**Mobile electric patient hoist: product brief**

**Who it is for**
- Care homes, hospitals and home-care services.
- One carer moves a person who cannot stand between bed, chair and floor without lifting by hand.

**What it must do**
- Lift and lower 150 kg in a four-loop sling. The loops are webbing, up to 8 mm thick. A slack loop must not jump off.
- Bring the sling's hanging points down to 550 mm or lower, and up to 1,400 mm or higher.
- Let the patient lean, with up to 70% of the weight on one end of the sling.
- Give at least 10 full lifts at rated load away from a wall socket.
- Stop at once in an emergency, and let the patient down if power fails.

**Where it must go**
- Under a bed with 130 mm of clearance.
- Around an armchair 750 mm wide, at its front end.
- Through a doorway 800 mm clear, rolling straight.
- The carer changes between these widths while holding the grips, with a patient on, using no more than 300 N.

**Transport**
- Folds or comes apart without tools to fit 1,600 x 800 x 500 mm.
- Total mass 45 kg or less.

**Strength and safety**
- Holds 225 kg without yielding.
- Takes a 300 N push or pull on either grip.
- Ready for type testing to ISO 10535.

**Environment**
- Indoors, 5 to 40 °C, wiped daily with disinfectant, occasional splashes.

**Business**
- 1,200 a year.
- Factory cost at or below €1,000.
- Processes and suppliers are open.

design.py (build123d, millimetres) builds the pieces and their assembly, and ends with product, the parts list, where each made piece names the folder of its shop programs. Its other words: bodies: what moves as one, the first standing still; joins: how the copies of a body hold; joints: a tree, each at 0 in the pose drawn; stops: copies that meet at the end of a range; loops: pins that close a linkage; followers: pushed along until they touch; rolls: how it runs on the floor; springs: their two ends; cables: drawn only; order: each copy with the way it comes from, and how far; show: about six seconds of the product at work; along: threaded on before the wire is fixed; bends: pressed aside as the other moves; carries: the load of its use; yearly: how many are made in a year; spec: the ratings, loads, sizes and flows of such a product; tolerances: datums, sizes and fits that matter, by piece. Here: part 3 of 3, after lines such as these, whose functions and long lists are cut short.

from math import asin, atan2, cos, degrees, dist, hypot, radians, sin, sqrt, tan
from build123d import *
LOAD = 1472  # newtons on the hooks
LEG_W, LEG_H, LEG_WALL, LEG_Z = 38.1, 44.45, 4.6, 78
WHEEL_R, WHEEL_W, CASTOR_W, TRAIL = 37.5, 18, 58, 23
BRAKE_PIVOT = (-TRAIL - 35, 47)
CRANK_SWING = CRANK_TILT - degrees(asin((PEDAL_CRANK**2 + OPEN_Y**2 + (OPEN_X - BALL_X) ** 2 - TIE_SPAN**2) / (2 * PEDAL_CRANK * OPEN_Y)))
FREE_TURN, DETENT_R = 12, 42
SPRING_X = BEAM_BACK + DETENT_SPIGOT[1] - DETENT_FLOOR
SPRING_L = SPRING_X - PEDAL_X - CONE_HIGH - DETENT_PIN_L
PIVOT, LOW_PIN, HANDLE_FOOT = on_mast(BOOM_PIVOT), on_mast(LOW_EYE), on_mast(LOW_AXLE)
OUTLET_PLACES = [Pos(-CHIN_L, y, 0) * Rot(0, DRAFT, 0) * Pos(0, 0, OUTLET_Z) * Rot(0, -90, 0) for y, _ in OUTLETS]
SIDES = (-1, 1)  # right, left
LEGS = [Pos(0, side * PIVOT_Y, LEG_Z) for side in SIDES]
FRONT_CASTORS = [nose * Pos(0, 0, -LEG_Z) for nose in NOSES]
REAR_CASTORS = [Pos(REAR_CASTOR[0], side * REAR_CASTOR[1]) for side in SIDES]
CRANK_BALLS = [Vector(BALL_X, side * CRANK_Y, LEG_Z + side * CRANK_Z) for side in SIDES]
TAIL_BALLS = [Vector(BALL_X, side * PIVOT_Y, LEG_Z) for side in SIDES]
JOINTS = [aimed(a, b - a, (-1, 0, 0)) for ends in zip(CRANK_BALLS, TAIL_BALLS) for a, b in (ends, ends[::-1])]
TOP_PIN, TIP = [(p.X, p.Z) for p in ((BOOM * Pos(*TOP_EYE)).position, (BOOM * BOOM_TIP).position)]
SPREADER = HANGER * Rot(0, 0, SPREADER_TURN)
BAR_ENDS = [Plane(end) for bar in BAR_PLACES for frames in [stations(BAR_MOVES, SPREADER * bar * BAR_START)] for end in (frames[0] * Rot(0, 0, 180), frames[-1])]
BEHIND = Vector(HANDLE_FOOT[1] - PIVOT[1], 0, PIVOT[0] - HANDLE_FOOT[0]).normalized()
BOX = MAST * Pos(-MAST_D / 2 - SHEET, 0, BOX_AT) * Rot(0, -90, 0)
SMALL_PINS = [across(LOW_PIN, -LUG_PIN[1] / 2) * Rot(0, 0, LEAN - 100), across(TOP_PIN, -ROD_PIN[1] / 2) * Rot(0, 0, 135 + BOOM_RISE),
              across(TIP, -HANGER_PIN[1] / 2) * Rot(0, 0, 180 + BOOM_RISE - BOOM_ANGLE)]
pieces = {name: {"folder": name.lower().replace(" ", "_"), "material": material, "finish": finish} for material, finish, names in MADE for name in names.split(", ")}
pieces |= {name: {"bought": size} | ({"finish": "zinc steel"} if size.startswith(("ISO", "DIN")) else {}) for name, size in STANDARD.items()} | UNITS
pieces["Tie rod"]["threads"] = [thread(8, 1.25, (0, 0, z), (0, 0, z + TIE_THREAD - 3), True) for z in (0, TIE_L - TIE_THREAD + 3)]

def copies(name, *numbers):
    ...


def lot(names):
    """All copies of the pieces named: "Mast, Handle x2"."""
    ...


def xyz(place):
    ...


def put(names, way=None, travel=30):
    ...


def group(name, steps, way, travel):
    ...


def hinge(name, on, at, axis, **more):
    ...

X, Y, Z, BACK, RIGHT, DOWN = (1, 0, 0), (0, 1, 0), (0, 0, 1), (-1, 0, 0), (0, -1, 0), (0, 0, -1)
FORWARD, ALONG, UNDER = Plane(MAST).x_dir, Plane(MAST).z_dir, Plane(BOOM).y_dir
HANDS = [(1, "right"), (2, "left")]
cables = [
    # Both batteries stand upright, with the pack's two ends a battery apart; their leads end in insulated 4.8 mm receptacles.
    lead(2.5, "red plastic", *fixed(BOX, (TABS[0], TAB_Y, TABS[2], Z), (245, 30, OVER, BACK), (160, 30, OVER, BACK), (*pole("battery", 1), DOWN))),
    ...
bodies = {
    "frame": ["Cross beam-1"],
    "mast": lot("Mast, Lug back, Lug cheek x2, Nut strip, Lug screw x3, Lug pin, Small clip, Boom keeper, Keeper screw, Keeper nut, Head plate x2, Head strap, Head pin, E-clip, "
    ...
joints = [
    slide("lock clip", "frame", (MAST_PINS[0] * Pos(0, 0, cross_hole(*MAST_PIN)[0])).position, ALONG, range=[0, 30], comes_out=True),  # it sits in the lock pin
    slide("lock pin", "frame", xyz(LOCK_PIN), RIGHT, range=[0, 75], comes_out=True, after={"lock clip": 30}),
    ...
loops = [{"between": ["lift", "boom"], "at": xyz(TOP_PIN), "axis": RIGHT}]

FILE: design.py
stops = [{"joint": joint, "at": at, "between": [f"Pedal stop-{n}", other]}
         for joint, at, n, other in (("pedal", 0, 1, "Crank plate-1"), ("pedal", FREE_TURN, 2, "Crank plate-1"), ("crank", CRANK_SWING, 2, "Detent housing-1"))]
joins = [["Pedal post-1", "Cross beam-1", "weld"], ["Detent housing-1", "Cross beam-1", "weld"], ["Pedal hub-1", "Pedal-1", "weld"], ["Saddle web-1", "Saddle strip-1", "weld"],
         ["Hub boss-1", "Hub plate-1", "weld"], ["Boom sleeve-1", "Boom-1", "press"], ["Saddle bush-1", "Saddle web-1", "press"], ["Crank bush-1", "Crank plate-1", "press"],
         ["Handset-1", "Handle-1", "snap"], *[[f"Tube plug-{n}", f"Spreader bar-{(n + 1) // 2}", "press"] for n in (1, 2, 3, 4)]]
wheels_on_floor, leg_steps = [], []

for (n, hand), leg, front, rear in zip(HANDS, LEGS, FRONT_CASTORS, REAR_CASTORS):
    a, b, tube_name = 2 * n - 1, 2 * n, f"{hand.title()} leg-1"
    bodies[f"{hand} leg"] = [tube_name, *[f"{name}-{n}" for name in ("Leg core", "Castor bracket", "Castor screw", "Front castor stem")], *copies("Bush", a, b),
                             *copies("Screw M6", a, b), f"Washer-{7 + n}", f"Ball stud-{b}"]
    bodies[f"{hand} tie"] = [f"Tie rod-{n}", *copies("Ball socket", a, b), *copies("Jam nut", a, b)]
    bodies[f"{hand} brake"] = [f"Brake tab-{n}"]
    joints += [hinge(f"{hand} leg", "frame", leg.position, Z if n == 2 else DOWN),
               {"name": f"{hand} tie", "type": "ball", "on": "crank", "moves": f"{hand} tie", "at": list(CRANK_BALLS[n - 1]), "axis": X}]
    loops.append({"between": [f"{hand} tie", f"{hand} leg"], "type": "ball", "at": list(TAIL_BALLS[n - 1])})
    for end, place, on in (("front", front, f"{hand} leg"), ("rear", rear, "frame")):
        swivel, wheel = f"{hand} {end} swivel", f"{hand} {end} wheel"
        bodies |= {swivel: [f"{end.title()} castor body-{n}"], wheel: [f"{end.title()} castor wheels-{n}"]}
        joints += [hinge(swivel, on, place.position, Z), hinge(wheel, swivel, place.position + (-TRAIL, 0, WHEEL_R), Y)]
        wheels_on_floor.append([wheel, *bodies[wheel]])
    joints.append(hinge(f"{hand} brake", f"{hand} rear swivel", rear.position + xyz(BRAKE_PIVOT), RIGHT, range=[0, 30], holds_by=[f"Brake tab-{n}", f"Rear castor body-{n}"]))
    joins += [[f"{one}-{n}", other if "-" in other else f"{other}-{n}", "weld"] for one, other in (  # MIG fillets
        ("End plate", "Cross beam-1"), ("Arm plate", "Cross beam-1"), ("Arm floor", "Cross beam-1"), ("Arm plate", "End plate"), ("Arm floor", "End plate"), ("Arm wall", "Arm plate"),
        ("Arm wall", "Arm floor"), ("Mast cheek", "Cross beam-1"), ("Mast cheek", "Back plate-1"), ("Lug cheek", "Lug back-1"),
        ("Head plate", "Head strap-1"), ("Spreader bar", "Hub plate-1"), ("Spreader brace", "Spreader bar-1"), ("Spreader brace", "Spreader bar-2"), ("Left hook", "Spreader bar"), ("Right hook", "Spreader bar"))]
    joins += [*[[bush_name, f"Leg core-{n}", "press"] for bush_name in copies("Bush", a, b)], [f"Bush-{4 + n}", "Pedal hub-1", "press"], [f"Bush-{6 + n}", "Boom sleeve-1", "press"],
              [f"Leg core-{n}", tube_name, "glue"], [f"Swivel bush-{n}", "Hub boss-1", "press"],
              [f"Pedal stop-{n}", "Pedal-1", "press"], [f"Pedal pad-{n}", "Pedal-1", "press"], [f"Battery pad-{n}", f"Battery-{n}", "glue"]]
    leg_steps += group(f"{hand} leg", [
        put(tube_name), put(f"Leg core-{n}", BACK, 215), put(f"Bush-{a}", Z), put(f"Bush-{b}", DOWN), put(f"Castor bracket-{n}", X, 90),
        put(copies("Screw M6", a, b), DOWN), put([f"Front castor {part}-{n}" for part in ("stem", "body", "wheels")], DOWN), put(f"Washer-{7 + n}", Z), put(f"Castor screw-{n}", Z, 40)], X, 170)
    leg_steps += [put(f"Leg pin-{n}", Z, 70), put(f"Washer-{a}", Z), put(f"Screw M10-{a}", Z), put(f"Washer-{b}", DOWN), put(f"Screw M10-{b}", DOWN),
                  put([*[f"Rear castor {part}-{n}" for part in ("stem", "body", "wheels")], f"Brake tab-{n}"], DOWN), put(f"Washer-{4 + n}", Z), put(f"Screw M10-{4 + n}", Z)]


def each(name, ways, travel=30, first=1):
    """Copies of one piece, each from its own side."""
    return [put(f"{name}-{first + k}", way, travel) for k, way in enumerate(ways)]


def tie_steps(n):
    ends = [(k, -Plane(JOINTS[k - 1]).x_dir) for k in (2 * n - 1, 2 * n)]
    steps = [put(f"Tie rod-{n}"), *[step for k, way in ends for step in (put(f"Jam nut-{k}", way), put(f"Ball socket-{k}, Ball stud-{k}", way))]]
    return {"group": f"tie {n}", "steps": steps}, put(f"@tie {n}") | {"path": [(-55, 0, 0), (0, -75 * SIDES[n - 1], 0), (-200, 0, 0)]}


BOTH, SPREAD, OUTWARD = (RIGHT, Y), Plane(SPREADER).x_dir, Plane(BOX * OUTLET_PLACES[1]).z_dir
order = [
    put("Cross beam-1"), put("Pedal post-1", BACK), put("Detent housing-1", BACK, 40), *each("Mast cheek", (Z, Z), 60), put("Back plate-1", -FORWARD),
    *each("End plate", BOTH), *each("Arm floor", BOTH), *each("Arm plate", BOTH), *each("Arm wall", BOTH), *leg_steps,
    put("Detent spring-1", BACK, 60), put("Detent pin-1", BACK),
    *group("pedal", [put("Pedal-1"), put("Pedal hub-1", BACK), put(lot("Pedal stop x2"), X), put("Bush-5", X), put("Bush-6", BACK), put(lot("Pedal pad x2"), BACK, 60)], BACK, 45),
    *group("crank", [put("Crank plate-1"), put("Crank bush-1", BACK)], BACK, 15),
    put("Washer-7", BACK), put("Screw M10-7", BACK), *tie_steps(1), *tie_steps(2),

    *[put(f"Stud nut-{n}") | {"path": [(11, 0, 0), (0, 0, z), (-120, 0, 0)]} for n, z in ((1, 60), (2, -25))],
    *group("mast", [put("Mast-1"), put("Nut strip-1", -ALONG, 290), *group("lug", [put("Lug back-1"), *each("Lug cheek", BOTH)], FORWARD, 30),
                    put(lot("Lug screw x3"), FORWARD, 90), put("Boom keeper-1", FORWARD, 70), put("Keeper nut-1", FORWARD, 40), put("Keeper screw-1", Y),
                    put("Box rail-1", -FORWARD), put(lot("Rail screw x3"), -FORWARD)], ALONG, 200),
    put(lot("Mast pin x2"), RIGHT, 80), put(lot("Large clip x2"), ALONG),
    *group("head", [put("Head plate-1"), put("Head strap-1", Y), put("Head plate-2", Y)], ALONG, 160), put("Head pin-1", RIGHT, 70), put("E-clip-1", DOWN, 15), put("Handle axle-2", RIGHT, 150),
    *group("boom", [put("Boom-1"), put("Boom sleeve-1", RIGHT, 60), *each("Bush", BOTH, first=7),
                    *group("saddle", [put("Saddle strip-1"), put("Saddle web-1", UNDER), put("Saddle bush-1", RIGHT)], UNDER, 30),
                    put(lot("Saddle screw x4"), UNDER)], X, 70),
    put("Handle axle-1", RIGHT, 150), *each("Handle collar", (RIGHT, RIGHT, Y, Y), 50), *each("Handle", BOTH, 50), put(copies("Screw M6", 5, 6, 7, 8), BEHIND),
    put("Actuator-1, Actuator rod-1, Lowering knob-1", X, 70), put("Lug pin-1, Rod pin-1", RIGHT, 60), *each("Small clip", [Plane(pin).x_dir for pin in SMALL_PINS[:2]], 18),
    *group("spreader", [put(lot("Spreader brace x2")), *each("Spreader bar", (SPREAD, -SPREAD)), *[put(f"{('Left', 'Right')[k % 2]} hook-{k // 2 + 1}", end.x_dir, 50) for k, end in enumerate(BAR_ENDS)],
                        put("Hub plate-1", DOWN), put("Hub boss-1", Z, 40), *each("Swivel bush", (DOWN, Z)),
                        *[put(f"Tube plug-{k + 1}") | {"path": [list(end.x_dir * 14), list(end.x_dir.cross(Vector(Z)) * -40 * (-1) ** k)]} for k, end in enumerate(BAR_ENDS)],
                        put(lot("Hub spacer x2"), Z), put("Hub cover-1", Z, 40), put(lot("Hub screw x2"), Z, 40), put("Hanger cup-1", DOWN), put("Hanger stem-1", DOWN, 120),
                        put("Stem sleeve-1", Z, 70), put("Knuckle-1", Z, 50)], X, 60),
    put("Hanger pin-1", RIGHT, 70), put("Small clip-3", Plane(SMALL_PINS[2]).x_dir, 18), put("Knuckle screw-1", X),
    put("Box base-1", -FORWARD), put(lot("Box washer x4"), -FORWARD), put(lot("Box screw x3, Standoff"), -FORWARD), put("Control board-1", -FORWARD, 60),
    put(lot("Board screw x4"), -FORWARD), put(lot("Battery x2"), -FORWARD, 60), put("Box washer-5", -FORWARD), put("Battery bar-1", -FORWARD), put("Box screw-4", -FORWARD),
    put(lot("Battery pad x2"), -FORWARD),
    *group("cover", [put("Box cover-1"), put("Stop switch-1, Stop button-1", -FORWARD, 50), put("Stop nut-1", FORWARD, 45),
                     put("Handset socket-1, Motor socket-1, Charging jack-1", OUTWARD), put("Socket nut-1, Socket nut-2, Jack nut-1", -OUTWARD, 14)], -FORWARD, 80),
    put(lot("Cover screw x6"), FORWARD, 70), put("Handset plug-1, Motor plug-1", OUTWARD), put("Handset-1", Z, 40),
]

product = {
    "name": "Mobile electric patient lift, 150 kg",
    "yearly": 1200,
    "pieces": pieces,
    "bodies": bodies,
    "joins": joins,
    "joints": joints,
    "loops": loops,
    "stops": stops,
    "bends": [["Large clip-1", "Mast pin-1"]],
    "followers": [{"joint": "detent", "between": ["Detent pin-1", "Pedal-1", "Crank plate-1"], "toward": -1}],
    "springs": [{"copy": "Detent spring-1", "from": ["frame", [SPRING_X, DETENT_R, LEG_Z]], "to": ["detent", [SPRING_X - SPRING_L, DETENT_R, LEG_Z]]}],
    "rolls": {"along": X, "wheels": wheels_on_floor},
    "cables": cables,
    "order": order,
    "tolerances": {"together": [["Right leg", "Leg core"], ["Left leg", "Leg core"]]},
    "carries": [{"on": lot("Left hook x2, Right hook x2"), "newtons": LOAD}],
    "show": [{"move": {"pedal": FREE_TURN}, "seconds": 0.3}, {"move": {"crank": CRANK_SWING}, "seconds": 0.9},
             {"move": {"lift": -100, "hanger": 32}, "seconds": 1.5}, {"move": {"lift": 110, "hanger": -34}, "seconds": 2.5},
             {"move": {"spreader": 90, "roll": 250}, "seconds": 1.5}],
    # The boom's moment is its greatest, with the boom level
    "spec": {"volts": 24, "watts": 170, "size": [1230, 690, None], "work": [{"drive": "lift", "by": "motor", "out": "boom", "travel": 80, "newtons": round(LOAD * dist(PIVOT, TIP)), "rated": 10000}]},
}
